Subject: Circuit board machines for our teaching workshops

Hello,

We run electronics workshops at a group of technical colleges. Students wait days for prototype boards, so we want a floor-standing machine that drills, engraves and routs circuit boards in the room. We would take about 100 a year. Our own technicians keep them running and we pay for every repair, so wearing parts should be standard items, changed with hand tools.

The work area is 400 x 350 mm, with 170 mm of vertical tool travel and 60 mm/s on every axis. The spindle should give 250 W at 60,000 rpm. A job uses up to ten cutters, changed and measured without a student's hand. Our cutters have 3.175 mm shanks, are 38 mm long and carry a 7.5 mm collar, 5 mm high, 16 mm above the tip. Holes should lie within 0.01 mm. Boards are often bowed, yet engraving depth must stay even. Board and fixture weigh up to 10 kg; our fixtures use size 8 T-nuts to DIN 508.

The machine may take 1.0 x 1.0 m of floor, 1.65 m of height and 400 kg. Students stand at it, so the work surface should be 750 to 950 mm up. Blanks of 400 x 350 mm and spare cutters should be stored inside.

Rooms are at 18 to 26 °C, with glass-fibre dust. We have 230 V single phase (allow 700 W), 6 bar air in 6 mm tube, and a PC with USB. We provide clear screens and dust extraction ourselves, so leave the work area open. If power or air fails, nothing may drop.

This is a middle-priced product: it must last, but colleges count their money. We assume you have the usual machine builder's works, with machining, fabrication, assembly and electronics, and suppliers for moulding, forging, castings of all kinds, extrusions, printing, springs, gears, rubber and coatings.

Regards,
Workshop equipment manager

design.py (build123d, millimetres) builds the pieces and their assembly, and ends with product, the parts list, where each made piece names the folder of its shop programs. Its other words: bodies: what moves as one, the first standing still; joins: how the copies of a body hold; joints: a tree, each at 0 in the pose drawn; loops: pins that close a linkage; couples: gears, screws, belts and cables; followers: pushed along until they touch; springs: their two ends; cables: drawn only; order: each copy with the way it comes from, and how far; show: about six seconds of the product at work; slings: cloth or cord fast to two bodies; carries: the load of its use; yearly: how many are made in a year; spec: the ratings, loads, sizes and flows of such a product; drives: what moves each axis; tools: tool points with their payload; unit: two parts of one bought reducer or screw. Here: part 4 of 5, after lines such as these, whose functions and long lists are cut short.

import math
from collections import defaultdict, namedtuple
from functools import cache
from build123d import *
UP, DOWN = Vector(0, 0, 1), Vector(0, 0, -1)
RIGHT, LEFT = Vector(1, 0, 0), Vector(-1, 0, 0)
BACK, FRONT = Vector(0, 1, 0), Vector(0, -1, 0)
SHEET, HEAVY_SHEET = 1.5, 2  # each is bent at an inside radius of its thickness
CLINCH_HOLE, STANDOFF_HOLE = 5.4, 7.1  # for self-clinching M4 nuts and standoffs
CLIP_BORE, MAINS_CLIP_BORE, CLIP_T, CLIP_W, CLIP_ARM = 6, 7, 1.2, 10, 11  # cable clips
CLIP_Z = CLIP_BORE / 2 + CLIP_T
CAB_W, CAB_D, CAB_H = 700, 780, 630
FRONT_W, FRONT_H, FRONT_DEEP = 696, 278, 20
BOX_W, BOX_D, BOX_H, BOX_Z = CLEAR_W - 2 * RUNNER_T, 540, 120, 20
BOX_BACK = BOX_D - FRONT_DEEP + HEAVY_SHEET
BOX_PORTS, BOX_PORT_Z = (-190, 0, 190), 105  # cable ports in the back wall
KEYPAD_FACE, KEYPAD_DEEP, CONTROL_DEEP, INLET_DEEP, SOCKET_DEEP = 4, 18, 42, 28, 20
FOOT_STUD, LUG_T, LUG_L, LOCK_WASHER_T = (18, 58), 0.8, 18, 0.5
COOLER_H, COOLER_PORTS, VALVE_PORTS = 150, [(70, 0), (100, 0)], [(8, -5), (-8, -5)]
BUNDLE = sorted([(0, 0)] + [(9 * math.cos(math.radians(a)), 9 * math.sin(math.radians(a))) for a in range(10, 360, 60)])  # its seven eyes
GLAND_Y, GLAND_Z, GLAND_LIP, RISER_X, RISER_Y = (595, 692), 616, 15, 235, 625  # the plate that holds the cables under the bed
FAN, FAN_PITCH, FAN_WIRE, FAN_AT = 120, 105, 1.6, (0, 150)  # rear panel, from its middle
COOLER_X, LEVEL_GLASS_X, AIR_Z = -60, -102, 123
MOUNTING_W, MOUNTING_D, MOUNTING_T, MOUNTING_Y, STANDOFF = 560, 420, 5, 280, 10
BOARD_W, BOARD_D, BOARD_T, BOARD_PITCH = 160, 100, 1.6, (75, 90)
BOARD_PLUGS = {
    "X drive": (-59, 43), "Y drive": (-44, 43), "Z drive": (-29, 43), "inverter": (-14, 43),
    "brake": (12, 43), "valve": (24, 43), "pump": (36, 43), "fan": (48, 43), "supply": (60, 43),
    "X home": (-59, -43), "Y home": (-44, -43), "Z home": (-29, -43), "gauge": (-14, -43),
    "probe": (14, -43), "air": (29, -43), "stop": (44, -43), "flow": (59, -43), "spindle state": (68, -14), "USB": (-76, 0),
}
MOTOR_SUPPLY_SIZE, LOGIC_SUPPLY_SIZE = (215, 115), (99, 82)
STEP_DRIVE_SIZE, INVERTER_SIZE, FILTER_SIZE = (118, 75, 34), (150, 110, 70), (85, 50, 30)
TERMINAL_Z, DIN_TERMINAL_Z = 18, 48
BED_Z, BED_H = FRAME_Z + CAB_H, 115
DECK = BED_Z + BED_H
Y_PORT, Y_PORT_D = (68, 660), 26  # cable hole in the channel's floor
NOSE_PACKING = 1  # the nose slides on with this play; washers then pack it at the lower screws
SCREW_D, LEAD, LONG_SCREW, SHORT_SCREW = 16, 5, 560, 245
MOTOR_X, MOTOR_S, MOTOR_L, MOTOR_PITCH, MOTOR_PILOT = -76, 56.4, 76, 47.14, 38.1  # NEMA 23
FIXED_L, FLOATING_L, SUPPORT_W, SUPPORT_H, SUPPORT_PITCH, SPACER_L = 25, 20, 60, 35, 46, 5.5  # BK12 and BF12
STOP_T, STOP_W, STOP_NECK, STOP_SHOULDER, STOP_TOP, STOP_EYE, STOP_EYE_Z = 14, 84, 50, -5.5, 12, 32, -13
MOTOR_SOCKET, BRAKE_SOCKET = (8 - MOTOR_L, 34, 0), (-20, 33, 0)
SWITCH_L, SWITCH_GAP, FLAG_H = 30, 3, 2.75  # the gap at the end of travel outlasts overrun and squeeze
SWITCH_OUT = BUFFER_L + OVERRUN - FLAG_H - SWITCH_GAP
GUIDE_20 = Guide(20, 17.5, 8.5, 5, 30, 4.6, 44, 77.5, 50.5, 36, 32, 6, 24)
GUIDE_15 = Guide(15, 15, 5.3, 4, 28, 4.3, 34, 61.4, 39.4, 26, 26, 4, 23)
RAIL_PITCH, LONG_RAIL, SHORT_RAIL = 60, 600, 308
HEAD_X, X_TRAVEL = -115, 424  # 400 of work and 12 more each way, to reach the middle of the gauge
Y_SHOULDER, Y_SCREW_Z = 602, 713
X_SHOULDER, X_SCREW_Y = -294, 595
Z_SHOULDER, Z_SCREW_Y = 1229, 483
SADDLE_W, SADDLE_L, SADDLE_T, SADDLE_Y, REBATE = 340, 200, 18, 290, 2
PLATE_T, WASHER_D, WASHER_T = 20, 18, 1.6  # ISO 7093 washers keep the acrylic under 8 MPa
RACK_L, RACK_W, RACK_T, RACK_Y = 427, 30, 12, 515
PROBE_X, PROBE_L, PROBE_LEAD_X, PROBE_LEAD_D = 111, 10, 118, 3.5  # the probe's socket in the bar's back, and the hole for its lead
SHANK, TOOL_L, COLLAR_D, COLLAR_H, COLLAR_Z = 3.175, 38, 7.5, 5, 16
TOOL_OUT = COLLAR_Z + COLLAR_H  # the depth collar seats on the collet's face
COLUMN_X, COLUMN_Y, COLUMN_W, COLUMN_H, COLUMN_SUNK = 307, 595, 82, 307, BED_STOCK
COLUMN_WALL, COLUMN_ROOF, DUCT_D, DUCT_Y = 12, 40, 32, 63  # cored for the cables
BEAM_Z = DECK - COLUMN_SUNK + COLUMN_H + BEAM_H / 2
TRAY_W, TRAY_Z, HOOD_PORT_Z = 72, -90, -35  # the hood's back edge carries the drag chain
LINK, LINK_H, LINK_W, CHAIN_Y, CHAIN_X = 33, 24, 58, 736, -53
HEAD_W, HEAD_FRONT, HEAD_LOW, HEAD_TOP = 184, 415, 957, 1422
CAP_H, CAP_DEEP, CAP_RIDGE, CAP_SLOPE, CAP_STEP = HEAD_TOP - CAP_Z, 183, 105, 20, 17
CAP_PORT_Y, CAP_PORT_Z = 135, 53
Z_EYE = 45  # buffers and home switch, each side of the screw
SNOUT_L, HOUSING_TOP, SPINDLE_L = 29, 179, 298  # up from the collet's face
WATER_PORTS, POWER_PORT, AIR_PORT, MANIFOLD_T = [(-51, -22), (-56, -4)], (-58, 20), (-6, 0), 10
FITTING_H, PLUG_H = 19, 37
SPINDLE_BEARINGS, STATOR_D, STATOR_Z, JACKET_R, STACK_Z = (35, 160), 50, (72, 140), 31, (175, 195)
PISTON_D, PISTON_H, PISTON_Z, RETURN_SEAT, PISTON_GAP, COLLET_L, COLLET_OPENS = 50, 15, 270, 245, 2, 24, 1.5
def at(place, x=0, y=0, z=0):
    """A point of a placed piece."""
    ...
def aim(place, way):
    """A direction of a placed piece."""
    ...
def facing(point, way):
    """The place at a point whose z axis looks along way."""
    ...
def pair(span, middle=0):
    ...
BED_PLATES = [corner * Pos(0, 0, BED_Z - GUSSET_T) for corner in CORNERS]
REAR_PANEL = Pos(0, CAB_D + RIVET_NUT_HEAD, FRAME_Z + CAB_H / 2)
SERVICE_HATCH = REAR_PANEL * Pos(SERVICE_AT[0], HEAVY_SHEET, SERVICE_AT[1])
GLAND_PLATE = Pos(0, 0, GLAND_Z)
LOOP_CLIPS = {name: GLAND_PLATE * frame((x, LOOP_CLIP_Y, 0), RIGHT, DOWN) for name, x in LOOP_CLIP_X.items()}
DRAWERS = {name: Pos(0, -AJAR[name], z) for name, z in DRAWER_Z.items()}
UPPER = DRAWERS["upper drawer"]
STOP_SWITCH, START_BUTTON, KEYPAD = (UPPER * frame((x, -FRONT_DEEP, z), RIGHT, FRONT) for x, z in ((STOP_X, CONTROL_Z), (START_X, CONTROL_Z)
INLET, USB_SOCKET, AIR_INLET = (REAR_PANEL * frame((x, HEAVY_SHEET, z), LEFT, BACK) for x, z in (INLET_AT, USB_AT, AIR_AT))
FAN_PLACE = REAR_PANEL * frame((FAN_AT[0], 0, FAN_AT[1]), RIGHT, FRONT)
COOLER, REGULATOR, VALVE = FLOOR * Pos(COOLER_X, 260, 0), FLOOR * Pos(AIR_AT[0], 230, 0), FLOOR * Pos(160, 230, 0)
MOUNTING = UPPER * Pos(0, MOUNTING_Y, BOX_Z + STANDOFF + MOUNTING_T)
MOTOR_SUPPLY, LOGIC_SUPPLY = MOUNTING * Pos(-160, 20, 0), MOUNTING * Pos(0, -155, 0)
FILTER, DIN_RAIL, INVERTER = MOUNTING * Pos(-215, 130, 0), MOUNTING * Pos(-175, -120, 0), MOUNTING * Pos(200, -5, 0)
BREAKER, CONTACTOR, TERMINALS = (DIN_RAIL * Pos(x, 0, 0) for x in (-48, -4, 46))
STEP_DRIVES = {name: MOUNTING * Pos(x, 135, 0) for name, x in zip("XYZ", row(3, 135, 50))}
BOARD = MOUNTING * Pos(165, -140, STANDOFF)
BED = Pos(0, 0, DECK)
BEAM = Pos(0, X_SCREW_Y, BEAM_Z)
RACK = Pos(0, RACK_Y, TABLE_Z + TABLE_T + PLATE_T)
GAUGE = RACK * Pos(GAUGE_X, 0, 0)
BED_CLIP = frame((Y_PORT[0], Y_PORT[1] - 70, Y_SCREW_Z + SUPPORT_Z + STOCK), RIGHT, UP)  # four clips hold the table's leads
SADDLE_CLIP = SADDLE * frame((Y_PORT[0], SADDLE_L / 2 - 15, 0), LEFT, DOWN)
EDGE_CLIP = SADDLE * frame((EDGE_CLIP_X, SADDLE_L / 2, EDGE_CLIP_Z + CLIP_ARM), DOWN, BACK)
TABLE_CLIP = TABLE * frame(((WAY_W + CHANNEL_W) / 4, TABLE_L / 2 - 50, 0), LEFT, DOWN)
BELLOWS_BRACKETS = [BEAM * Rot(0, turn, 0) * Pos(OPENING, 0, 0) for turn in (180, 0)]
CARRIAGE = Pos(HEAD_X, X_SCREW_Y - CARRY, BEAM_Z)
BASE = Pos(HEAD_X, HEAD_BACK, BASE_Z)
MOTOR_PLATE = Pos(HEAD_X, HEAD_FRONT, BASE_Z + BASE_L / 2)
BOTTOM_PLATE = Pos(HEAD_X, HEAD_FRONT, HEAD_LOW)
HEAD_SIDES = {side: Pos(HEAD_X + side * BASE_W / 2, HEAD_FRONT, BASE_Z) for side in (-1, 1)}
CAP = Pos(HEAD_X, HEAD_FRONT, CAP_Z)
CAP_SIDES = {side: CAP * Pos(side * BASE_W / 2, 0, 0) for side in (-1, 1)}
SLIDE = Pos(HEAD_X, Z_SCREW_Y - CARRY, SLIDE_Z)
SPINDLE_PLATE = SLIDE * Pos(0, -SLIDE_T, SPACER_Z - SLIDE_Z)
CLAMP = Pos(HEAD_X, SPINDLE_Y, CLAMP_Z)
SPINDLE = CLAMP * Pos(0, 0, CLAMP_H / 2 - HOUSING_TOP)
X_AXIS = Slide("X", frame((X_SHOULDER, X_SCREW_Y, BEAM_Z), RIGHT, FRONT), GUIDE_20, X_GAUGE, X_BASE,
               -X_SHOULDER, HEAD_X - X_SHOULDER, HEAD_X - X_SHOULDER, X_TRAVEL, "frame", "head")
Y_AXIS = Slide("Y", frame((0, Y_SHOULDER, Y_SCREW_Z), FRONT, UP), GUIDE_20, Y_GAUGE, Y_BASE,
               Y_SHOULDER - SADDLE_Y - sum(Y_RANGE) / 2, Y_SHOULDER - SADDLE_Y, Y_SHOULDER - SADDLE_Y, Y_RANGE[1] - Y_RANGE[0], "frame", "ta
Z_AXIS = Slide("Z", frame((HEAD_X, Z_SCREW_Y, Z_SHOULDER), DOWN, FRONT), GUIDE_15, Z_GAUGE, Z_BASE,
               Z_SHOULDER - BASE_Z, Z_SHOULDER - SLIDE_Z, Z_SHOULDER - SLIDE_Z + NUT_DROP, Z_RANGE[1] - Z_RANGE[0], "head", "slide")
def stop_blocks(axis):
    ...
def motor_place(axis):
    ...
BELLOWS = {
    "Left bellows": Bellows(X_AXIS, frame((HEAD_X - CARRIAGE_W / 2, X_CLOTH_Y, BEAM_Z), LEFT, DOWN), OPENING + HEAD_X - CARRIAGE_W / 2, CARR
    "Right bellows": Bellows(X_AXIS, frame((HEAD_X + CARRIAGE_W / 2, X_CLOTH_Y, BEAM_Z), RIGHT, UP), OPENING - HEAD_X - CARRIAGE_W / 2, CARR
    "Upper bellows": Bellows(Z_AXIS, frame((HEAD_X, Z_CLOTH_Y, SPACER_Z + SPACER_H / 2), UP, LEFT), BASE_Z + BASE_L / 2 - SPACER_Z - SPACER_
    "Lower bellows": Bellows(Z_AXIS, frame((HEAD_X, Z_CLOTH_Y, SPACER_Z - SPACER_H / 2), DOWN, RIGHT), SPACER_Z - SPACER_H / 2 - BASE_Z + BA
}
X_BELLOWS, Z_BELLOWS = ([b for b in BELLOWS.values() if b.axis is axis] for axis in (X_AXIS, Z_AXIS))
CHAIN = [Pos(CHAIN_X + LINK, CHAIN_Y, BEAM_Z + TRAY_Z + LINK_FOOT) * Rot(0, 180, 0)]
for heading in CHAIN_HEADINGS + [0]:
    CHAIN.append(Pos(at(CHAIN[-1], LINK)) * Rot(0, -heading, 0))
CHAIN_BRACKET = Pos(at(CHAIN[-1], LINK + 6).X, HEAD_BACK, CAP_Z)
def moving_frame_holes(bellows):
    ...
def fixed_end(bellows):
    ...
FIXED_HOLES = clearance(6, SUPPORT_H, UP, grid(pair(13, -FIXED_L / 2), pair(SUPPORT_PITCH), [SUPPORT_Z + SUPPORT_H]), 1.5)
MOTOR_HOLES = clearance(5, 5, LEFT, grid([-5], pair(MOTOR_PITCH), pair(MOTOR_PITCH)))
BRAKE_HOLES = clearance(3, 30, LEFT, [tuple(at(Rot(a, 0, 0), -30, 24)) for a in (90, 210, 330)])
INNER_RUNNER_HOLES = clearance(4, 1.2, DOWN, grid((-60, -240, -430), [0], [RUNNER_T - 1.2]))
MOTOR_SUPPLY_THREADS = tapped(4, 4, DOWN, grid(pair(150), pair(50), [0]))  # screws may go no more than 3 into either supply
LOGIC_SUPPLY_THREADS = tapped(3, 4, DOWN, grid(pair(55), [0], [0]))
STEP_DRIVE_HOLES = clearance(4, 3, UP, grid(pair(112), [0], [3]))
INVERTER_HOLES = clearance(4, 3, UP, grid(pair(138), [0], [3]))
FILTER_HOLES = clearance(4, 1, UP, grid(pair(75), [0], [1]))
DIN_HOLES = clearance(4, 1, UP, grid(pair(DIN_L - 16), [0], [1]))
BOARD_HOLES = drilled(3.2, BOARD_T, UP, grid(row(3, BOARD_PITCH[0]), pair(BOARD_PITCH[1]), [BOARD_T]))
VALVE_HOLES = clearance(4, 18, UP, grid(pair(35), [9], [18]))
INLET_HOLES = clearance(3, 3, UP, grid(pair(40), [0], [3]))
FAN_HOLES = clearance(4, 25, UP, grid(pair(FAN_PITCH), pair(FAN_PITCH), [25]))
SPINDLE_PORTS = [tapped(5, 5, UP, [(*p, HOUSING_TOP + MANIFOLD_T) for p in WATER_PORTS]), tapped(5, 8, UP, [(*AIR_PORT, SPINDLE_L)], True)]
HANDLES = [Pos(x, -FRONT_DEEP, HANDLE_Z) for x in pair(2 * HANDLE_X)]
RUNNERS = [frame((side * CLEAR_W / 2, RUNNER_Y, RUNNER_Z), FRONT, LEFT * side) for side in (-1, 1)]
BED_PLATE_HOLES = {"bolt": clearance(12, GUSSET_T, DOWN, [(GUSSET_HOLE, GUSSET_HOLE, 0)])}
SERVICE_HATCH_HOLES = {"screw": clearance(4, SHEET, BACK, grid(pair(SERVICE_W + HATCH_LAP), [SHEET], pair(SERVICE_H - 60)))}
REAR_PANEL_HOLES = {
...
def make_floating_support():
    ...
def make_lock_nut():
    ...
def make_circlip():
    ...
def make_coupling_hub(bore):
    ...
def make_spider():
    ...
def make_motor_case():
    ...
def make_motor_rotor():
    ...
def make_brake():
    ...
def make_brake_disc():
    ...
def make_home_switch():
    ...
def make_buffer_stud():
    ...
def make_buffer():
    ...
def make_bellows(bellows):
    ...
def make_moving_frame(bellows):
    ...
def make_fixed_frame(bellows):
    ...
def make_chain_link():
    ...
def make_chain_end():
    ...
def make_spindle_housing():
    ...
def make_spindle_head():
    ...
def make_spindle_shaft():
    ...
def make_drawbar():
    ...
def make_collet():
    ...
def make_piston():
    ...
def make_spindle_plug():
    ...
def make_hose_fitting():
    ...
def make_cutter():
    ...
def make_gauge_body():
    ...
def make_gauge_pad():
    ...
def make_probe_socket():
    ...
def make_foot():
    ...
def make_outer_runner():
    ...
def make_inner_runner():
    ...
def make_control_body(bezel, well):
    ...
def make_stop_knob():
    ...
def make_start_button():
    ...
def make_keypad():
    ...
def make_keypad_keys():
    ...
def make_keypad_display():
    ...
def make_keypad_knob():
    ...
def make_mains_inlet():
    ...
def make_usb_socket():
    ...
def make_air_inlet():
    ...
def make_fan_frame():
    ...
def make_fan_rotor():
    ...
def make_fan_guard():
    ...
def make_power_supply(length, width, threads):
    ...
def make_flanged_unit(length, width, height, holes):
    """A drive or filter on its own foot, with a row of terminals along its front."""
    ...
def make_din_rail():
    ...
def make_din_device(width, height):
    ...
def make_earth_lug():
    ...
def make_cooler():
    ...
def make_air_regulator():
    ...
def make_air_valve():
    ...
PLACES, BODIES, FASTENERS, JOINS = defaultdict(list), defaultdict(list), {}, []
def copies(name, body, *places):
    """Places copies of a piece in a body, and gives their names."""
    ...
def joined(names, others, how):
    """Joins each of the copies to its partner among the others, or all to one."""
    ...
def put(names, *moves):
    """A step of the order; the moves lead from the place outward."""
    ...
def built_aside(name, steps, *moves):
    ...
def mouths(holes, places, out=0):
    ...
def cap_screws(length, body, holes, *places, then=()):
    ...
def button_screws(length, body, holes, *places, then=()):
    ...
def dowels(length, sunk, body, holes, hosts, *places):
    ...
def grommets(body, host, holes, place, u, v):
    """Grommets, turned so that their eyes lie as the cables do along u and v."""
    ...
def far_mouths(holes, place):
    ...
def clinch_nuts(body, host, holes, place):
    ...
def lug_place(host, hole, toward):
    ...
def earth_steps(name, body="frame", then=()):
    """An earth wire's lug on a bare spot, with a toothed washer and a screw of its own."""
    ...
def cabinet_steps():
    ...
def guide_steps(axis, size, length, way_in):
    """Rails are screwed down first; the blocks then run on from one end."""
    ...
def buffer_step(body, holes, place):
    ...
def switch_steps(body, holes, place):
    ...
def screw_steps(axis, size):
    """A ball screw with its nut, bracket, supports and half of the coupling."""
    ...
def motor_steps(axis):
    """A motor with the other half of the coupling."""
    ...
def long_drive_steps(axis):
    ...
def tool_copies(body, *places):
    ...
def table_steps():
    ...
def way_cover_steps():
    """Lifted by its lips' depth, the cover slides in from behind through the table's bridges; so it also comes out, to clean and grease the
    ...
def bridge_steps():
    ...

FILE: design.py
def head_steps():
    carriage, slide = copies("X carriage", "head", CARRIAGE), copies("Z slide", "slide", SLIDE)
    motor = motor_place(Z_AXIS)
    return [
        put(carriage, FRONT * 60), cap_screws(40, "head", CARRIAGE_HOLES["block"], CARRIAGE), cap_screws(40, "head", CARRIAGE_HOLES["nut bracket"], CARRIAGE),
        put(copies("Bellows bracket", "frame", *BELLOWS_BRACKETS), FRONT * 60), button_screws(8, "frame", BELLOWS_BRACKET_HOLES["foot"], *BELLOWS_BRACKETS),
        *bellows_steps(X_AXIS), *[button_screws(6, "frame", BELLOWS_BRACKET_HOLES["bellows"], bracket) for bracket in BELLOWS_BRACKETS],
        put(copies("Beam sill", "frame", BEAM), DOWN * 15, FRONT * 150), button_screws(8, "frame", SILL_HOLES["sole"], BEAM),
        put(copies("Beam hood", "frame", BEAM), UP * 200), button_screws(8, "frame", HOOD_HOLES["top"], BEAM), grommets("frame", ["Beam hood-1"], HOOD_HOLES["port"], BEAM, RIGHT, DOWN),
        dowels(16, 8, "head", CARRIAGE_HOLES["dowel"], carriage, CARRIAGE),
        put(copies("Z base", "head", BASE), FRONT * 30), cap_screws(45, "head", BASE_HOLES["carriage"], BASE),
        *guide_steps(Z_AXIS, 15, SHORT_RAIL, LEFT),
        *built_aside("Z drive", screw_steps(Z_AXIS, "Short"), FRONT * 80), cap_screws(45, "head", FIXED_HOLES, Z_AXIS.place),
        put(slide, FRONT * 30), cap_screws(16, "slide", SLIDE_HOLES["block"], SLIDE), cap_screws(20, "slide", SLIDE_HOLES["nut bracket"], SLIDE),
        button_screws(6, "slide", SLIDE_HOLES["flag"], SLIDE), dowels(16, 8, "head", BASE_HOLES["motor plate dowel"], ["Z base-1"], BASE),
        *built_aside("top plate", [
            put(copies("Z top plate", "head", MOTOR_PLATE)),
            buffer_step("head", MOTOR_PLATE_HOLES["buffer"], MOTOR_PLATE), *switch_steps("head", MOTOR_PLATE_HOLES["switch"], MOTOR_PLATE),
        ], UP * 50),
        cap_screws(25, "head", MOTOR_PLATE_HOLES["base"], MOTOR_PLATE),
        put(copies("Z bottom plate", "head", BOTTOM_PLATE), DOWN * 20), cap_screws(25, "head", BOTTOM_PLATE_HOLES["base"], BOTTOM_PLATE),
        buffer_step("head", BOTTOM_PLATE_HOLES["buffer"], BOTTOM_PLATE),
        *built_aside("Z motor", [
            *motor_steps(Z_AXIS), put(copies("Brake", "head", BRAKE) + copies("Brake disc", "Z screw", BRAKE), UP * 20), cap_screws(35, "head", BRAKE_HOLES, BRAKE),
        ], UP * 40),
        cap_screws(16, "head", MOTOR_HOLES, motor),
        dowels(16, 8, "slide", SLIDE_HOLES["dowel"], slide, SLIDE),
        put(copies("Spindle plate", "slide", SPINDLE_PLATE), FRONT * 60), cap_screws(45, "slide", SPINDLE_PLATE_HOLES["slide"], SPINDLE_PLATE),
        *bellows_steps(Z_AXIS), cap_screws(16, "head", MOTOR_PLATE_HOLES["bellows"], MOTOR_PLATE), cap_screws(16, "head", BOTTOM_PLATE_HOLES["bellows"], BOTTOM_PLATE),
    ]


def bellows_steps(axis):
    steps = []
    for name, bellows in BELLOWS.items():
        if bellows.axis is axis:
            cloth = copies(name, axis.on if name == "Lower bellows" else axis.moves, bellows.place)
            ends = copies(f"{axis.name} moving frame", axis.moves, bellows.place) + copies(f"{axis.name} fixed frame", axis.on, fixed_end(bellows))
            steps += [put(cloth + joined(ends, cloth, "glue"), FRONT * 80), button_screws(8, axis.moves, moving_frame_holes(bellows), bellows.place)]
    return steps


def spindle_steps():
    front, rear = (SPINDLE * Pos(0, 0, z) for z in SPINDLE_BEARINGS)
    unit = [
        *[name for piece in ("Spindle housing", "Spindle head", "Spindle stator", "Return spring") for name in copies(piece, "slide", SPINDLE)],
        *copies("Nose outer ring", "slide", front), *copies("Nose inner ring", "spindle", front),
        *copies("Tail outer ring", "slide", rear), *copies("Tail inner ring", "spindle", rear),
        *copies("Spindle shaft", "spindle", SPINDLE), *copies("Disc spring stack", "spindle", SPINDLE),
        *copies("Drawbar", "drawbar", SPINDLE), *copies("Release piston", "piston", SPINDLE), *copies("Spindle plug", "slide", SPINDLE_PLUG),
    ]
    collet = copies("Collet", "drawbar", SPINDLE)
    halves = joined(copies("Clamp body", "slide", CLAMP) + copies("Clamp cap", "slide", CLAMP), unit[:1], "clamp")
    cutter, collar = tool_copies("drawbar", SPINDLE * Pos(0, 0, -TOOL_OUT))
    return [
        put(halves[:1], FRONT * 30), cap_screws(25, "slide", CLAMP_BODY_HOLES["plate"], CLAMP),
        put(unit, FRONT * 100), put(halves[1:], FRONT * 60), cap_screws(50, "slide", CLAMP_CAP_HOLES["pinch"], CLAMP),
        put(copies("Hose fitting", "slide", *HOSE_FITTINGS), UP * 15), put(collet, DOWN * 40), put(joined(cutter, collet, "clamp") + collar, DOWN * 20),
    ]


def cover_steps():
    steps = []
    for name, side in SIDES:
        steps += [put(copies(f"{name.title()} beam cover", "frame", BEAM), RIGHT * side * 130), *[button_screws(8, "frame", holes, BEAM) for holes in END_COVER_HOLES[side].values()]]
        steps += [put(copies(f"{name.title()} head side", "head", HEAD_SIDES[side]), RIGHT * side * 30), *[button_screws(8, "head", holes, HEAD_SIDES[side]) for holes in HEAD_SIDE_HOLES[side].values()]]
    cap, nose = copies("Head cap", "head", CAP), copies("Nose", "frame", BED)
    links = [name for k, place in enumerate(CHAIN[1:-1], 1) for name in copies("Chain link", f"link {k}", place)]
    return steps + [
        put(copies("Chain end", "frame", CHAIN[0]), UP * 30), button_screws(6, "frame", HOOD_HOLES["chain"], BEAM),
        put(copies("Chain bracket", "head", CHAIN_BRACKET), UP * 80), button_screws(12, "head", CHAIN_BRACKET_HOLES["head"], CHAIN_BRACKET),
        put(copies("Chain end", "head", CHAIN[-1]), DOWN * 30), button_screws(8, "head", CHAIN_BRACKET_HOLES["chain"], CHAIN_BRACKET),
        {"put": links[::2], "in_place": "opened"}, {"put": links[1::2], "in_place": "opened"},
        *built_aside("cap", [
            put(cap), *[put(joined(copies(f"{name.title()} cap side", "head", CAP_SIDES[side]), cap, "weld"), RIGHT * side * 20) for name, side in SIDES],
            grommets("head", cap, CAP_HOLES["port"], CAP, UP, RIGHT), grommets("head", ["Left cap side-1"], CAP_SIDE_HOLES[-1]["port"], CAP_SIDES[-1], UP, FRONT),
        ], UP * 150),
        *[button_screws(8, "head", CAP_SIDE_HOLES[side]["plate"], CAP_SIDES[side]) for side in (-1, 1)],
        *built_aside("nose", [
            put(nose), *[put(joined(copies("Nose cheek", "frame", BED * Pos(side * (CAB_W - SHEET) / 2, 0, 0)), nose, "weld"), RIGHT * side * 20) for side in (-1, 1)],
        ], FRONT * 40),
        put(copies("Packing washer", "frame", *far_mouths(NOSE_HOLES["under"], BED)), BACK * 14, DOWN * 20),
        *[button_screws(10, "frame", holes, BED) for holes in NOSE_HOLES.values()],
    ]


def panel_steps(names, body, place, thickness):
    """A 22 mm panel unit, and its nut from behind."""
    return [put(names, aim(place, UP) * 60), put(copies("Panel nut", body, place * facing((0, 0, -thickness), DOWN)), aim(place, DOWN) * 45)]


def electrics_steps(box):
    body = "upper drawer"
    rail, lid = copies("DIN rail", body, DIN_RAIL), copies("Electrics lid", body, UPPER)
    keypad_face = KEYPAD * Pos(0, 0, KEYPAD_FACE)
    return [
        *panel_steps(copies("Stop switch", body, STOP_SWITCH) + copies("Stop knob", "stop knob", STOP_SWITCH), body, STOP_SWITCH, HEAVY_SHEET),
        *panel_steps(copies("Start switch", body, START_BUTTON) + copies("Start button", "start button", START_BUTTON), body, START_BUTTON, HEAVY_SHEET),
        put(joined(copies("Keypad", body, KEYPAD), ["Upper drawer front-1"], "snap") + copies("Keypad keys", body, keypad_face)
            + copies("Keypad display", body, keypad_face) + copies("Keypad knob", body, keypad_face * Pos(-9, -28, 0)), FRONT * 40),
        put(joined(copies("Clinch standoff", body, *[UPPER * Pos(p) for p in BOX_HOLES["standoff"].points]), box, "press"), DOWN * 20),
        *[clinch_nuts(body, box, BOX_HOLES[name], UPPER) for name in ("earth", "left lid", "right lid")],
        *earth_steps("drawer", body), grommets(body, box, BOX_HOLES["port"], UPPER, RIGHT, UP),
        *built_aside("electrics", [
            put(copies("Mounting plate", body, MOUNTING)),
            put(copies("Motor supply", body, MOTOR_SUPPLY) + copies("Logic supply", body, LOGIC_SUPPLY) + copies("Stepper drive", body, *STEP_DRIVES.values())
                + copies("Inverter", body, INVERTER) + copies("Mains filter", body, FILTER) + rail, UP * 30),
            button_screws(8, body, MOUNTING_HOLES["motor supply"], MOUNTING), button_screws(8, body, MOUNTING_HOLES["logic supply"], MOUNTING),
            button_screws(8, body, STEP_DRIVE_HOLES, *STEP_DRIVES.values()), button_screws(8, body, INVERTER_HOLES, INVERTER),
            button_screws(6, body, FILTER_HOLES, FILTER), button_screws(6, body, DIN_HOLES, DIN_RAIL),
            put(joined(copies("Breaker", body, BREAKER) + copies("Contactor", body, CONTACTOR) + copies("Terminal block", body, TERMINALS), rail, "snap"), UP * 30),
            put(copies("Board standoff", body, *mouths(MOUNTING_HOLES["board"], [MOUNTING])), UP * 15),
            put(copies("Controller board", body, BOARD), UP * 30), button_screws(6, body, BOARD_HOLES._replace(size=3), BOARD),
        ], UP * 30, BACK * 20, UP * 260),
        button_screws(12, body, MOUNTING_HOLES["standoff"], MOUNTING),
        *built_aside("lid", [put(lid), clinch_nuts(body, lid, BOX_LID_HOLES["earth"], UPPER), *earth_steps("lid", body)], BACK * 25, UP * FRONT_H),
        *[button_screws(8, body, BOX_LID_HOLES[name], UPPER) for name, side in SIDES],
    ]


def drawer_steps(body):
    place = DRAWERS[body]
    box = copies("Drawer box", body, place)
    handles = [place * handle for handle in HANDLES]
    steps = [put(box), put(joined(copies(f"{body.capitalize()} front", body, place), box, "weld"), FRONT * 30)]
    for runner, (name, side) in zip(RUNNERS, SIDES):
        steps += [
            clinch_nuts(body, box, BOX_HOLES[f"{name} nut"], place),
            put(copies("Inner runner", body, place * runner), RIGHT * side * 60), button_screws(6, body, INNER_RUNNER_HOLES, place * runner),
        ]
    steps += [put(copies("Handle", body, *handles), FRONT * 20), button_screws(10, body, FRONT_HOLES["handle"], place, then=[BACK * 25, UP * FRONT_H])]
    return built_aside(body, steps + (electrics_steps(box) if place is UPPER else []), FRONT * (BOX_D + 20))


def rear_panel_steps():
    panel, guard = copies("Rear panel", "frame", REAR_PANEL), FAN_PLACE * Pos(0, 0, FAN_HOLES.depth)
    return [
        *built_aside("rear panel", [
            put(panel), *[clinch_nuts("frame", panel, REAR_PANEL_HOLES[name], REAR_PANEL) for name in ("earth", "hatch")], *earth_steps("rear panel"),
            put(copies("Fan frame", "frame", FAN_PLACE) + copies("Fan rotor", "frame", FAN_PLACE), FRONT * 30), put(copies("Fan guard", "frame", guard), FRONT * 15),
            button_screws(35, "frame", REAR_PANEL_HOLES["fan"], REAR_PANEL), put(copies("Fan nut", "frame", *mouths(FAN_HOLES, [FAN_PLACE], FAN_WIRE)), FRONT * 15),
            put(copies("Mains inlet", "frame", INLET), BACK * 40), button_screws(10, "frame", INLET_HOLES, INLET),
            put(copies("Inlet nut", "frame", *far_mouths(REAR_PANEL_HOLES["inlet"], REAR_PANEL)), FRONT * 35),
            *panel_steps(copies("USB socket", "frame", USB_SOCKET), "frame", USB_SOCKET, HEAVY_SHEET),
            *panel_steps(copies("Air inlet", "frame", AIR_INLET), "frame", AIR_INLET, HEAVY_SHEET),
        ], BACK * 60),
        button_screws(12, "frame", REAR_PANEL_HOLES["post"], REAR_PANEL),
        put(copies("Service hatch", "frame", SERVICE_HATCH), BACK * 30), button_screws(8, "frame", SERVICE_HATCH_HOLES["screw"], SERVICE_HATCH),
    ]


FROM_BEHIND = [DOWN * 50, BACK * 200]
EARTH_LUGS = {
    "cabinet": lug_place(GLAND_PLATE, GLAND_PLATE_HOLES["main earth"], BACK), "rear panel": lug_place(REAR_PANEL, REAR_PANEL_HOLES["earth"], LEFT),
    "drawer": lug_place(UPPER, BOX_HOLES["earth"], RIGHT), "lid": lug_place(UPPER, BOX_LID_HOLES["earth"], RIGHT),
    "gland plate": lug_place(GLAND_PLATE, GLAND_PLATE_HOLES["bed earth"], BACK), "bed": lug_place(BED, BED_HOLES["earth"], LEFT),
}
BRAKE = motor_place(Z_AXIS) * Pos(-MOTOR_L, 0, 0)
SPINDLE_PLUG = SPINDLE * Pos(*POWER_PORT, HOUSING_TOP + MANIFOLD_T)
HOSE_FITTINGS = [mouth for holes in SPINDLE_PORTS for mouth in mouths(holes, [SPINDLE])]

# Screws in the drives, the saddle and the head go in with medium thread locker, which is not listed as a join
# Those through the acrylic top plate and rack strip go in dry, at 2 N m. Nut brackets and floating supports are tightened last, with the nut run up to the support.
# Where a corner plate of the welded frame falls short of the bed's sole it is shimmed; the shims are left out
ORDER = [
    *cabinet_steps(),
    put(copies("Bed", "frame", BED), UP * 50), cap_screws(30, "frame", BED_PLATE_HOLES["bolt"], *BED_PLATES, then=[DOWN * 50, FRONT * CAB_D]), *earth_steps("bed", then=FROM_BEHIND),
    *[put(joined(copies("Hole plug", "frame", *mouths(BED_HOLES[name], [BED])), ["Bed-1"], "press"), UP * 100) for name in ("fixture", "sole fixture")],
    *long_drive_steps(Y_AXIS), *table_steps(), *way_cover_steps(), *bridge_steps(), *long_drive_steps(X_AXIS), *head_steps(), *cover_steps(), *spindle_steps(),
    *drawer_steps("lower drawer"), *drawer_steps("upper drawer"), *rear_panel_steps(),
]


BEND = 4  # bend radius in diameters, where there is room
MAINS, POWER, SIGNAL, HOSE = 7, 5, 3, 6
BLUE, GREEN_YELLOW = "#2a7fd4 plastic", "#8fae2a plastic"
CHAIN_LANES = (-20, -15.8, -10.6, -4, 3.2, 10.4, 18.1)
LOOP_Z = 290  # the service loops hang behind the lower drawer and well above its rim


def on(body, *points):
    return [(body, Vector(p), None) for p in points]


def cable(d, way, finish="black rubber"):
    """A cable through corners, which it rounds, and through points that have a heading."""
    points = [p for body, p, heading in way]
    through = [(way[0][0], points[0], points[1] - points[0])]
    for k, (body, p, heading) in enumerate(way[1:-1], 1):
        before, after = p - points[k - 1], points[k + 1] - p
        turn = math.radians(before.get_angle(after))
        if heading is not None or turn < 0.02:
            through.append((body, p, after if heading is None else heading))
            continue
        cut = min(d * max(BEND * math.tan(turn / 2), 2), before.length * (0.9 if k == 1 else 0.48), after.length * (0.9 if k == len(way) - 2 else 0.48))
        through += [(body, p - before.normalized() * cut, before), (body, p + after.normalized() * cut, after)]
    through.append((way[-1][0], points[-1], points[-1] - points[-2]))
    return {"d": d, "finish": finish, "through": [[body, list(p), list(heading.normalized())] for body, p, heading in through]}


def raised(point, level):
    return Vector(point.X, point.Y, at(MOUNTING).Z + level)


def jumper(d, start, end, level, **words):
    """A lead between two terminals on the mounting plate."""
    return cable(d, on("upper drawer", start, raised(start, level), raised(end, level), end), **words)


def from_front(control, x, deep, end):
    start = at(control, x, 0, -deep)
    return cable(SIGNAL, on("upper drawer", start, start + BACK * 25, (end.X, end.Y, start.Z), end))


def out_of_drawer(start, level, port, slot):
    """From a terminal to a port in the drawer's back wall."""
    u, v = BUNDLE[slot]
    mouth = at(UPPER, BOX_PORTS[port] + u, BOX_BACK, BOX_PORT_Z + v)
    return on("upper drawer", start, raised(start, level), raised(mouth + FRONT * 95, level), mouth + FRONT * 35, mouth)


def service_loop(start, level, port, slot, x, y, low=LOOP_Z):
    """Out of the drawer, and down into a hanging loop that lets it open; the cable rises again at x, y."""
    way = out_of_drawer(start, level, port, slot)
    drop = way[-1][1] + BACK * (65 + BUNDLE[slot][1])
    return way + on("upper drawer", drop, (drop.X, drop.Y, low + 7 * slot)) + on("frame", (x, y, low + 7 * slot))


def clipped(d, start, level, port, slot, clip, side, end, heading):
    """From its service loop through a clip under the gland plate, which takes the drawer's pull, and down to a unit in the cabinet."""
    eye, outside = at(LOOP_CLIPS[clip], side * d / 2, 0, max(d, CLIP_BORE) / 2 + CLIP_T), end + heading * 7 * d
    before, behind = (eye + BACK * y for y in pair(CLIP_W + 2 * (BEND + 1) * d))
    return cable(d, service_loop(start, level, port, slot, before.X, before.Y) + on("frame", before, behind, (behind.X, behind.Y, outside.Z), outside, end))


def riser(side, slot):
    return side * RISER_X + BUNDLE[slot][0], RISER_Y + BUNDLE[slot][1]

def up_column(side, slot):
    """Through the bed and a column, into the beam."""
    u, v = BUNDLE[slot]
    duct = (side * COLUMN_X + u, COLUMN_Y + DUCT_Y + v)
    return on("frame", (*riser(side, slot), BED_Z + 10), (*duct, DECK - 35), (*duct, BEAM_Z + HOOD_PORT_Z - v))


def to_x_drive(d, start, level, slot, x, *ends):
    way = service_loop(start, level, 0, slot, *riser(-1, slot)) + up_column(-1, slot)
    inside, ends = way[-1][1], [at(X_AXIS.place, *p) for p in ends]
    return cable(d, way + on("frame", (x, inside.Y + 15, inside.Z), (x, inside.Y + 15, ends[0].Z), (x, ends[0].Y, ends[0].Z), *ends[1:]))


def to_channel(start, level, slot):
    """Through the floor of the bed's channel, to the height of the Y screw."""
    x, y = Y_PORT[0] + BUNDLE[slot][0], Y_PORT[1] + BUNDLE[slot][1]
    return service_loop(start, level, 1, slot, x, y) + on("frame", (x, y, Y_SCREW_Z))


def to_table(start, level, slot, side, end, run):
    """In a rolling loop between two clips beside the Y screw, then behind the saddle over the weir, and under the table to its back edge."""
    beside = side * SIGNAL / 2
    low, high, top = (at(clip, z=CLIP_Z) + RIGHT * beside for clip in (BED_CLIP, SADDLE_CLIP, TABLE_CLIP))
    edge = at(EDGE_CLIP, z=CLIP_Z - beside)
    bight, back, behind = SADDLE_Y - 90, Vector(high.X, edge.Y, high.Z), end + run
    return cable(SIGNAL, to_channel(start, level, slot) + on("frame", low + BACK * 15, (low.X, bight, low.Z), (low.X, bight, high.Z))
                 + on("table", high + FRONT * CLIP_W, back, back + RIGHT * 25, edge + LEFT * 35, edge + RIGHT * 20)
                 + on("table", (top.X, edge.Y, top.Z), top + BACK * 20, (behind.X, behind.Y, top.Z), behind, end))


def to_head(slot):
    """Up the right column, out of the hood, through the drag chain and into the cap."""
    (u, v), lane = BUNDLE[slot], CHAIN_LANES[slot]
    way = up_column(1, slot)
    port, y, cap = way[-1][1], CHAIN_Y + lane, at(CAP, v, CAP_DEEP, CAP_PORT_Z + u)
    bodies = ["frame", *[f"link {k}" for k in range(1, len(CHAIN) - 1)], "head"]
    way += on("frame", (port.X, y, port.Z), (port.X - 110, y, port.Z), (CHAIN_X + 130, y, at(CHAIN[0]).Z))
    way += [(body, at(link, LINK / 2, lane), aim(link, RIGHT)) for body, link in zip(bodies, CHAIN)]
    return way + on("head", (cap.X + 15, y, at(CHAIN[-1]).Z), (cap.X + 15, y, cap.Z), cap + BACK * 40, (cap.X, HEAD_FRONT + CAP_PORT_Y - v, cap.Z))


def to_z_drive(d, start, level, slot, end, heading):
    outside = end + heading * 7 * d
    return cable(d, service_loop(start, level, 2, slot, *riser(1, slot)) + to_head(slot) + on("head", (outside.X, Z_SCREW_Y + 48, outside.Z), outside, end))


def to_spindle(slot, arch, end):
    """Out of the cap's left side, and in an arch down to the spindle."""
    way = to_head(slot)
    inside = way[-1][1]
    points = [Vector(HEAD_X - HEAD_W / 2 - 4, inside.Y, inside.Z), *[at(CAP, *p) for p in arch], end + UP * 12]
    headings = [LEFT, *[(b - a).normalized() + (c - b).normalized() for a, b, c in zip(points, points[1:], points[2:])], DOWN]
    return way + [("slide" if heading is DOWN else "head", p, heading) for p, heading in zip(points, headings)] + on("slide", end)


def spindle_hose(start, level, slot, arch, fitting):
    return cable(HOSE, on("frame", start, (start.X, start.Y, level), (*riser(1, slot), level)) + to_spindle(slot, arch, at(fitting, z=FITTING_H)), BLUE)


def into_lug(name, run):
    return [at(EARTH_LUGS[name], LUG_L + out, 0, 2.5) for out in (run, 0)]


def earth_wire(body, *points):
    return cable(SIGNAL, on(body, *points), GREEN_YELLOW)


def plug(name):
    return at(BOARD, *BOARD_PLUGS[name], BOARD_T)


def front_terminal(place, size, x):
    return at(place, x, 7 - size[1] / 2, TERMINAL_Z)


def drive_terminal(name, x):
    return front_terminal(STEP_DRIVES[name], STEP_DRIVE_SIZE, x)


def supply_terminal(place, size, y):
    return at(place, size[0] / 2 - 8, y, TERMINAL_Z)


def din_terminal(place, x, side):
    return at(place, x, 32 * side, DIN_TERMINAL_Z)


def switch_lead(axis):
    """Where the lead leaves a long slide's home switch, in the drive's frame."""
    return at(axis.place.inverse() * stop_blocks(axis)[0], SWITCH_OUT - SWITCH_L, STOP_EYE, STOP_EYE_Z)


WATER_ARCHES = [[(-166, 105, 76), (-200, 55, 128), (-126, -10, 169), (-66, -62, 101)], [(-170, 120, 80), (-205, 68, 132), (-129, 4, 175), (-70, -46, 104)]]
AIR_ARCH = [(-161, 110, 78), (-188, 62, 129), (-120, -20, 182), (-54, -50, 150), (-22, -57, 96)]
POWER_ARCH = [(-182, 108, 66), (-220, 55, 125), (-170, 5, 146), (-100, -25, 82)]
AIR_SET = [at(REGULATOR, 0, y, AIR_Z) for y in (20, -20)]
VALVE_IN, VALVE_OUT = (at(VALVE, *port, VALVE_HOLES.depth + FITTING_H) for port in VALVE_PORTS)
INLET_EARTH, FILTER_EARTH = at(INLET, 0, -16, -INLET_DEEP), front_terminal(FILTER, FILTER_SIZE, -3)
AIR_IN = at(AIR_INLET, z=-SOCKET_DEEP)
EARTH_LOOP = [INLET_EARTH + p for p in ((0, 0, 0), (0, -22, 0), (0, -22, -80), (-25, -52, -80))]  # it outreaches the mains lead, and is the last to take a pull
LID_LOOP = [FILTER_EARTH + p for p in ((-5, 0, 0), (-5, 0, 107), (130, 0, 107))]  # slack to lift the lid
STOP_LINK = [at(STOP_SWITCH, 4, 0, -CONTROL_DEEP), at(START_BUTTON, -4, 0, -CONTROL_DEEP)]

CABLES = {
    "mains": clipped(MAINS, front_terminal(FILTER, FILTER_SIZE, -15), 72, 0, 0, "mains", 0, at(INLET, z=-INLET_DEEP), FRONT),
    "earth": earth_wire("frame", *EARTH_LOOP, *into_lug("cabinet", 25)),
    "panel earth": earth_wire("frame", *[INLET_EARTH + RIGHT * x + FRONT * y for x, y in ((4, 0), (4, 20), (60, 20))], *into_lug("rear panel", 32)),
    "bed earth": earth_wire("frame", *into_lug("gland plate", 32)[::-1], *into_lug("bed", 22)),
    "drawer earth": earth_wire("upper drawer", FILTER_EARTH, raised(FILTER_EARTH, 42), raised(into_lug("drawer", 20)[0], 42), *into_lug("drawer", 20)),
    "lid earth": earth_wire("upper drawer", *LID_LOOP, *into_lug("lid", 156)),
    "0 V earth": jumper(SIGNAL, FILTER_EARTH + RIGHT * 5, din_terminal(TERMINALS, -16, 1), 62, finish=GREEN_YELLOW),
    "filter": jumper(POWER, front_terminal(FILTER, FILTER_SIZE, 15), din_terminal(BREAKER, 0, 1), 80),
    "logic mains": jumper(POWER, din_terminal(BREAKER, -9, -1), supply_terminal(LOGIC_SUPPLY, LOGIC_SUPPLY_SIZE, -25), 88),
    "breaker": jumper(POWER, din_terminal(BREAKER, 9, -1), din_terminal(CONTACTOR, 8, -1), 72),
    "motor mains": jumper(POWER, din_terminal(CONTACTOR, -16, 1), supply_terminal(MOTOR_SUPPLY, MOTOR_SUPPLY_SIZE, -40), 74),
    "inverter mains": jumper(POWER, din_terminal(CONTACTOR, 8, 1), front_terminal(INVERTER, INVERTER_SIZE, -55), 90),
    **{f"{name} power": jumper(POWER, supply_terminal(MOTOR_SUPPLY, MOTOR_SUPPLY_SIZE, y), drive_terminal(name, -35), 46) for name, y in zip("XYZ", (40, 25, 10))},
    "logic": jumper(SIGNAL, supply_terminal(LOGIC_SUPPLY, LOGIC_SUPPLY_SIZE, 20), din_terminal(TERMINALS, 18, -1), 66),
    "supply": jumper(SIGNAL, din_terminal(TERMINALS, 18, 1), plug("supply"), 104),
    "stop switch": from_front(STOP_SWITCH * Pos(0, 4, 0), -4, CONTROL_DEEP, din_terminal(TERMINALS, -6, -1)),
    "stop link": cable(SIGNAL, on("upper drawer", STOP_LINK[0], STOP_LINK[0] + BACK * 16, STOP_LINK[1] + BACK * 16, STOP_LINK[1])),
    "start button": from_front(START_BUTTON, 4, CONTROL_DEEP, din_terminal(CONTACTOR, 18, -1)),
    "coil": jumper(SIGNAL, din_terminal(CONTACTOR, 18, 1), din_terminal(TERMINALS, 0, 1), 64),
    "stop": jumper(SIGNAL, din_terminal(CONTACTOR, -6, 1), plug("stop"), 110),
    "keypad": from_front(KEYPAD, 0, KEYPAD_DEEP, front_terminal(INVERTER, INVERTER_SIZE, -30)),
    "inverter": jumper(SIGNAL, plug("inverter"), front_terminal(INVERTER, INVERTER_SIZE, -15), 40),
    "spindle state": jumper(SIGNAL, plug("spindle state"), front_terminal(INVERTER, INVERTER_SIZE, 25), 40),
    **{f"{name} drive": jumper(SIGNAL, plug(f"{name} drive"), drive_terminal(name, 35), 78) for name in "XYZ"},
    "USB": clipped(SIGNAL, plug("USB"), 84, 0, 5, "panel", -1, at(USB_SOCKET, z=-SOCKET_DEEP), FRONT),
    "X motor": to_x_drive(POWER, drive_terminal("X", 0), 70, 3, X_SHOULDER + MOTOR_X + MOTOR_SOCKET[0], (0, MOTOR_SOCKET[1] + 30, 0), Vector(MOTOR_SOCKET) + RIGHT * MOTOR_X),
    "X home": to_x_drive(SIGNAL, plug("X home"), 96, 4, X_SHOULDER + MOTOR_X - 25, (0, STOP_EYE + 6, 0), (-45, STOP_EYE + 6, 0), switch_lead(X_AXIS) + LEFT * 20, switch_lead(X_AXIS)),
    "Y motor": cable(POWER, to_channel(drive_terminal("Y", 0), 66, 0) + on("frame", *[at(motor_place(Y_AXIS), *MOTOR_SOCKET) + RIGHT * out for out in (40, 0)])),
    "Y home": cable(SIGNAL, to_channel(plug("Y home"), 116, 2) + on("frame", at(Y_AXIS.place, -46, 42, -4), *[at(Y_AXIS.place, *switch_lead(Y_AXIS) + LEFT * out) for out in (18, 0)])),
    "gauge": to_table(plug("gauge"), 120, 5, 1, at(GAUGE * Rot(0, 0, 55), 12, 0, 15), aim(Rot(0, 0, 55), RIGHT) * 32),
    "probe": to_table(plug("probe"), 124, 3, -1, at(RACK, PROBE_LEAD_X, RACK_W / 2 - PROBE_L, RACK_T / 2), BACK * 46),
    "fan": clipped(SIGNAL, plug("fan"), 88, 0, 6, "panel", 1, at(FAN_PLACE, -FAN / 2, -35, FAN_HOLES.depth / 2), LEFT),
    "pump": clipped(SIGNAL, plug("pump"), 83, 1, 1, "cooler", -1, at(COOLER, 10, -10, COOLER_H), UP),
    "flow": clipped(SIGNAL, plug("flow"), 136, 1, 4, "cooler", 1, at(COOLER, 30, -10, COOLER_H), UP),
    "valve": clipped(SIGNAL, plug("valve"), 94, 2, 5, "air", -1, at(VALVE, -43, 0, 30), UP),
    "air": clipped(SIGNAL, plug("air"), 128, 2, 4, "air", 1, at(REGULATOR, 32, 15, AIR_Z + 9), BACK),
    "brake": to_z_drive(SIGNAL, plug("brake"), 98, 0, at(BRAKE, *BRAKE_SOCKET), RIGHT),
    "Z home": to_z_drive(SIGNAL, plug("Z home"), 132, 1, at(MOTOR_PLATE, Z_EYE, Z_EYE_Y, SWITCH_L - SWITCH_OUT), UP),
    "Z motor": to_z_drive(POWER, drive_terminal("Z", 0), 79, 2, at(motor_place(Z_AXIS), *MOTOR_SOCKET), RIGHT),
    "spindle": cable(MAINS, service_loop(front_terminal(INVERTER, INVERTER_SIZE, 40), 86, 2, 6, *riser(1, 6), LOOP_Z - 78) + to_spindle(6, POWER_ARCH, at(SPINDLE_PLUG, z=PLUG_H))),
    "air supply": cable(HOSE, on("frame", AIR_IN, AIR_IN + FRONT * 50, (AIR_IN.X, AIR_IN.Y - 50, AIR_SET[0].Z), AIR_SET[0]), BLUE),
    "valve supply": cable(HOSE, on("frame", AIR_SET[1], AIR_SET[1] + FRONT * 45, (VALVE_IN.X, AIR_SET[1].Y - 45, AIR_SET[1].Z), (VALVE_IN.X, VALVE_IN.Y, AIR_SET[1].Z), VALVE_IN), BLUE),
    "release air": spindle_hose(VALVE_OUT, 280, 3, AIR_ARCH, HOSE_FITTINGS[2]),
    **{name: spindle_hose(at(COOLER, *COOLER_PORTS[k], COOLER_H + FITTING_H), 272 - 9 * k, 4 + k, WATER_ARCHES[k], HOSE_FITTINGS[k]) for k, name in enumerate(("water in", "water out"))},
}

# ================================================================ assembly

if __name__ == "__main__":
    front_post = make_front_post()
    rear_post = make_rear_post()
    cross_tube = make_cross_tube()
    side_tube = make_side_tube()
    runner_bearer = make_runner_bearer()
    side_panel = make_side_panel()
    foot_plate = make_foot_plate()
    bed_plate = make_bed_plate()
    cabinet_floor = make_cabinet_floor()
    gland_plate = make_gland_plate()
    clinch_nut = make_clinch_nut()
    rivet_nut = make_rivet_nut()
    grommet = make_grommet()
    levelling_foot = make_foot()
    foot_nut = make_nut(12, 18, 6)
    outer_runner = make_outer_runner()
    button_screw_m4x6 = make_button_screw(4, 6)
    cooler = make_cooler()
    button_screw_m4x8 = make_button_screw(4, 8)
    air_regulator = make_air_regulator()
    air_valve = make_air_valve()
    cap_screw_m4x25 = make_cap_screw(4, 25)
    toothed_washer = ring(4.3, 8, 0, LOCK_WASHER_T)
    earth_lug = make_earth_lug()
    bed = make_bed()
    cap_screw_m12x30 = make_cap_screw(12, 30)
    hole_plug = make_hole_plug()
    rail_20 = make_rail(GUIDE_20, LONG_RAIL)
    cap_screw_m5x20 = make_cap_screw(5, 20)
    guide_block_20 = make_guide_block(GUIDE_20)
    grease_nipple_m6 = make_grease_nipple(7, 3, Pos(0, 0, 3))
    stop_block = make_stop_block()
    cap_screw_m5x40 = make_cap_screw(5, 40)
    buffer_stud = make_buffer_stud()
    buffer = make_buffer()
    home_switch = make_home_switch()
    switch_nut = make_nut(8, 13, 4)
    long_ball_screw = make_ball_screw(LONG_SCREW)
    long_ball_nut = make_ball_nut()
    angled_nipple = make_grease_nipple(9, 12.5, facing((4.5, 0, 8), RIGHT))
    nut_bracket = make_nut_bracket()
    button_screw_m5x20 = make_button_screw(5, 20)
    fixed_support = make_fixed_support()
    thrust_outer_ring = make_outer_ring(12, 28, 2)
    thrust_inner_ring = make_inner_ring(12, 28, 2)
    bearing_spacer = ring(12, 17, 0, SPACER_L)
    lock_nut = make_lock_nut()
    screw_hub = make_coupling_hub(10)
    cap_screw_m3x12 = make_cap_screw(3, 12)
    coupling_spider = make_spider()
    floating_support = make_floating_support()
    floating_outer_ring = make_outer_ring(10, 26, 1)
    floating_inner_ring = make_inner_ring(10, 26, 1)
    circlip = make_circlip()
    button_screw_m5x6 = make_button_screw(5, 6)
    motor_rotor = make_motor_rotor()
    stepper_motor = make_motor_case()
    motor_hub = make_coupling_hub(8)
    motor_mount = make_motor_mount()
    cap_screw_m5x16 = make_cap_screw(5, 16)
    cap_screw_m6x45 = make_cap_screw(6, 45)
    cap_screw_m6x25 = make_cap_screw(6, 25)
    coupling_guard = make_coupling_guard()
    table_bridge = make_table_bridge()
    table = make_table()
    tool_holder = make_tool_holder()
    way_cover = make_way_cover()
    way_rib = make_way_rib()
    cutter = make_cutter()
    cutter_collar = ring(SHANK, COLLAR_D, COLLAR_Z, COLLAR_Z + COLLAR_H)
    cable_clip = make_cable_clip(CLIP_BORE)
    mains_clip = make_cable_clip(MAINS_CLIP_BORE)
    saddle = make_saddle()
    motor_hatch = make_motor_hatch()
    dowel_5x16 = make_dowel(5, 16)
    cap_screw_m8x80 = make_cap_screw(8, 80)
    dowel_5x40 = make_dowel(5, 40)
    top_plate = make_top_plate()
    rack_strip = make_rack_strip()
    washer = ring(6.4, WASHER_D, 0, WASHER_T)
    tool_bar = make_tool_bar()
    cap_screw_m5x35 = make_cap_screw(5, 35)
    probe_socket = make_probe_socket()
    tool_gauge = make_gauge_body()
    gauge_pad = make_gauge_pad()
    cap_screw_m4x35 = make_cap_screw(4, 35)
    column = make_column()
    dowel_8x24 = make_dowel(8, 24)
    cap_screw_m10x50 = make_cap_screw(10, 50)
    beam = make_beam()
    cap_screw_m10x35 = make_cap_screw(10, 35)
    x_carriage = make_x_carriage()
    z_slide = make_z_slide()
    bellows_bracket = make_bellows_bracket()
    left_bellows = make_bellows(BELLOWS["Left bellows"])
    x_moving_frame = make_moving_frame(X_BELLOWS[0])
    x_fixed_frame = make_fixed_frame(X_BELLOWS[0])
    button_screw_m3x8 = make_button_screw(3, 8)
    right_bellows = make_bellows(BELLOWS["Right bellows"])
    button_screw_m3x6 = make_button_screw(3, 6)
    beam_sill = make_beam_sill()
    beam_hood = make_beam_hood()
    z_base = make_z_base()
    rail_15 = make_rail(GUIDE_15, SHORT_RAIL)
    cap_screw_m4x20 = make_cap_screw(4, 20)
    guide_block_15 = make_guide_block(GUIDE_15)
    grease_nipple_m4 = make_short_nipple()
    short_ball_screw = make_ball_screw(SHORT_SCREW)
    short_ball_nut = make_ball_nut()
    cap_screw_m4x16 = make_cap_screw(4, 16)
    z_top_plate = make_z_top_plate()
    z_bottom_plate = make_z_bottom_plate()
    brake = make_brake()
    brake_disc = make_brake_disc()
    cap_screw_m3x35 = make_cap_screw(3, 35)
    spindle_plate = make_spindle_plate()
    upper_bellows = make_bellows(BELLOWS["Upper bellows"])
    z_moving_frame = make_moving_frame(Z_BELLOWS[0])
    z_fixed_frame = make_fixed_frame(Z_BELLOWS[0])
    lower_bellows = make_bellows(BELLOWS["Lower bellows"])
    cap_screw_m3x16 = make_cap_screw(3, 16)
    left_beam_cover = make_left_beam_cover()
    left_head_side = make_left_head_side()
    right_beam_cover = make_right_beam_cover()
    right_head_side = make_right_head_side()
    head_cap = make_head_cap()
    nose = make_nose()
    chain_link = make_chain_link()
    chain_end = make_chain_end()
    chain_bracket = make_chain_bracket()
    button_screw_m4x12 = make_button_screw(4, 12)
    left_cap_side = make_left_cap_side()
    right_cap_side = make_right_cap_side()
    nose_cheek = make_nose_cheek()
    packing_washer = ring(5.3, 10, 0, NOSE_PACKING)
    button_screw_m5x10 = make_button_screw(5, 10)
    spindle_housing = make_spindle_housing()
    spindle_head = make_spindle_head()
    spindle_stator = ring(23.6, STATOR_D, *STATOR_Z)
    return_spring = ring(17, 20, RETURN_SEAT, PISTON_Z)
    nose_outer_ring = make_outer_ring(12, 28, 2)
    nose_inner_ring = make_inner_ring(12, 28, 2)
    tail_outer_ring = make_outer_ring(12, 28, 1)
    tail_inner_ring = make_inner_ring(12, 28, 1)
    spindle_shaft = make_spindle_shaft()
    disc_spring_stack = ring(6.2, 12.5, *STACK_Z)
    drawbar = make_drawbar()
    release_piston = make_piston()
    spindle_plug = make_spindle_plug()
    collet = make_collet()
    clamp_body = make_clamp_body()
    clamp_cap = make_clamp_cap()
    cap_screw_m6x50 = make_cap_screw(6, 50)
    hose_fitting = make_hose_fitting()
    drawer_box = make_drawer_box()
    lower_drawer_front = make_lower_drawer_front()
    inner_runner = make_inner_runner()
    handle = make_handle()
    upper_drawer_front = make_upper_drawer_front()
    din_rail = make_din_rail()
    stop_switch = make_control_body(32, 22.4)
    stop_knob = make_stop_knob()
    panel_nut = make_nut(22, 27, 5)
    start_switch = make_control_body(36, 27.4)
    start_button = make_start_button()
    keypad = make_keypad()
    keypad_keys = make_keypad_keys()
    keypad_display = make_keypad_display()
    keypad_knob = make_keypad_knob()
    clinch_standoff = ring(4, STANDOFF_HOLE, 0, STANDOFF)
    mounting_plate = make_mounting_plate()
    motor_supply = make_power_supply(*MOTOR_SUPPLY_SIZE, MOTOR_SUPPLY_THREADS)
    logic_supply = make_power_supply(*LOGIC_SUPPLY_SIZE, LOGIC_SUPPLY_THREADS)
    stepper_drive = make_flanged_unit(*STEP_DRIVE_SIZE, STEP_DRIVE_HOLES)
    inverter = make_flanged_unit(*INVERTER_SIZE, INVERTER_HOLES)
    mains_filter = make_flanged_unit(*FILTER_SIZE, FILTER_HOLES)
    breaker = make_din_device(36, 76)
    contactor = make_din_device(45, 82)
    terminal_block = make_din_device(48, 52)
    board_standoff = make_board_standoff()
    controller_board = make_controller_board()
    electrics_lid = make_electrics_lid()
    rear_panel = make_rear_panel()
    service_hatch = make_service_hatch()
    fan_frame = make_fan_frame()
    fan_rotor = make_fan_rotor()
    fan_guard = make_fan_guard()
    button_screw_m4x35 = make_button_screw(4, 35)
    fan_nut = make_insert_nut(4, 7)
    mains_inlet = make_mains_inlet()
    button_screw_m3x10 = make_button_screw(3, 10)
    inlet_nut = make_insert_nut(3, 5.5)
    usb_socket = make_usb_socket()
    air_inlet = make_air_inlet()

    assembly = Compound(children=[
        *[place * front_post for place in PLACES["Front post"]],  # Front post
        *[place * rear_post for place in PLACES["Rear post"]],  # Rear post
        *[place * cross_tube for place in PLACES["Cross tube"]],  # Cross tube
        *[place * side_tube for place in PLACES["Side tube"]],  # Side tube
        *[place * runner_bearer for place in PLACES["Runner bearer"]],  # Runner bearer
        *[place * side_panel for place in PLACES["Side panel"]],  # Side panel
        *[place * foot_plate for place in PLACES["Foot plate"]],  # Foot plate
        *[place * bed_plate for place in PLACES["Bed plate"]],  # Bed plate
        *[place * cabinet_floor for place in PLACES["Cabinet floor"]],  # Cabinet floor
        *[place * gland_plate for place in PLACES["Gland plate"]],  # Gland plate
        *[place * clinch_nut for place in PLACES["Clinch nut"]],  # Clinch nut
        *[place * rivet_nut for place in PLACES["Rivet nut"]],  # Rivet nut
        *[place * grommet for place in PLACES["Grommet"]],  # Grommet
        *[place * levelling_foot for place in PLACES["Levelling foot"]],  # Levelling foot
        *[place * foot_nut for place in PLACES["Foot nut"]],  # Foot nut
        *[place * outer_runner for place in PLACES["Outer runner"]],  # Outer runner
        *[place * button_screw_m4x6 for place in PLACES["Button screw M4x6"]],  # Button screw M4x6
        *[place * cooler for place in PLACES["Cooler"]],  # Cooler
        *[place * button_screw_m4x8 for place in PLACES["Button screw M4x8"]],  # Button screw M4x8
        *[place * air_regulator for place in PLACES["Air regulator"]],  # Air regulator
        *[place * air_valve for place in PLACES["Air valve"]],  # Air valve
        *[place * cap_screw_m4x25 for place in PLACES["Cap screw M4x25"]],  # Cap screw M4x25
        *[place * toothed_washer for place in PLACES["Toothed washer"]],  # Toothed washer
        *[place * earth_lug for place in PLACES["Earth lug"]],  # Earth lug
        *[place * bed for place in PLACES["Bed"]],  # Bed
        *[place * cap_screw_m12x30 for place in PLACES["Cap screw M12x30"]],  # Cap screw M12x30
        *[place * hole_plug for place in PLACES["Hole plug"]],  # Hole plug
        *[place * rail_20 for place in PLACES["Rail 20"]],  # Rail 20
        *[place * cap_screw_m5x20 for place in PLACES["Cap screw M5x20"]],  # Cap screw M5x20
        *[place * guide_block_20 for place in PLACES["Guide block 20"]],  # Guide block 20
        *[place * grease_nipple_m6 for place in PLACES["Grease nipple M6"]],  # Grease nipple M6
        *[place * stop_block for place in PLACES["Stop block"]],  # Stop block
        *[place * cap_screw_m5x40 for place in PLACES["Cap screw M5x40"]],  # Cap screw M5x40
        *[place * buffer_stud for place in PLACES["Buffer stud"]],  # Buffer stud
        *[place * buffer for place in PLACES["Buffer"]],  # Buffer
        *[place * home_switch for place in PLACES["Home switch"]],  # Home switch
        *[place * switch_nut for place in PLACES["Switch nut"]],  # Switch nut
        *[place * long_ball_screw for place in PLACES["Long ball screw"]],  # Long ball screw
        *[place * long_ball_nut for place in PLACES["Long ball nut"]],  # Long ball nut
        *[place * angled_nipple for place in PLACES["Angled nipple"]],  # Angled nipple
        *[place * nut_bracket for place in PLACES["Nut bracket"]],  # Nut bracket
        *[place * button_screw_m5x20 for place in PLACES["Button screw M5x20"]],  # Button screw M5x20
        *[place * fixed_support for place in PLACES["Fixed support"]],  # Fixed support
        *[place * thrust_outer_ring for place in PLACES["Thrust outer ring"]],  # Thrust outer ring
        *[place * thrust_inner_ring for place in PLACES["Thrust inner ring"]],  # Thrust inner ring
        *[place * bearing_spacer for place in PLACES["Bearing spacer"]],  # Bearing spacer
        *[place * lock_nut for place in PLACES["Lock nut"]],  # Lock nut
        *[place * screw_hub for place in PLACES["Screw hub"]],  # Screw hub
        *[place * cap_screw_m3x12 for place in PLACES["Cap screw M3x12"]],  # Cap screw M3x12
        *[place * coupling_spider for place in PLACES["Coupling spider"]],  # Coupling spider
        *[place * floating_support for place in PLACES["Floating support"]],  # Floating support
        *[place * floating_outer_ring for place in PLACES["Floating outer ring"]],  # Floating outer ring
        *[place * floating_inner_ring for place in PLACES["Floating inner ring"]],  # Floating inner ring
        *[place * circlip for place in PLACES["Circlip"]],  # Circlip
        *[place * button_screw_m5x6 for place in PLACES["Button screw M5x6"]],  # Button screw M5x6
        *[place * motor_rotor for place in PLACES["Motor rotor"]],  # Motor rotor
        *[place * stepper_motor for place in PLACES["Stepper motor"]],  # Stepper motor
        *[place * motor_hub for place in PLACES["Motor hub"]],  # Motor hub
        *[place * motor_mount for place in PLACES["Motor mount"]],  # Motor mount
        *[place * cap_screw_m5x16 for place in PLACES["Cap screw M5x16"]],  # Cap screw M5x16
        *[place * cap_screw_m6x45 for place in PLACES["Cap screw M6x45"]],  # Cap screw M6x45
        *[place * cap_screw_m6x25 for place in PLACES["Cap screw M6x25"]],  # Cap screw M6x25
        *[place * coupling_guard for place in PLACES["Coupling guard"]],  # Coupling guard
        *[place * table_bridge for place in PLACES["Table bridge"]],  # Table bridge
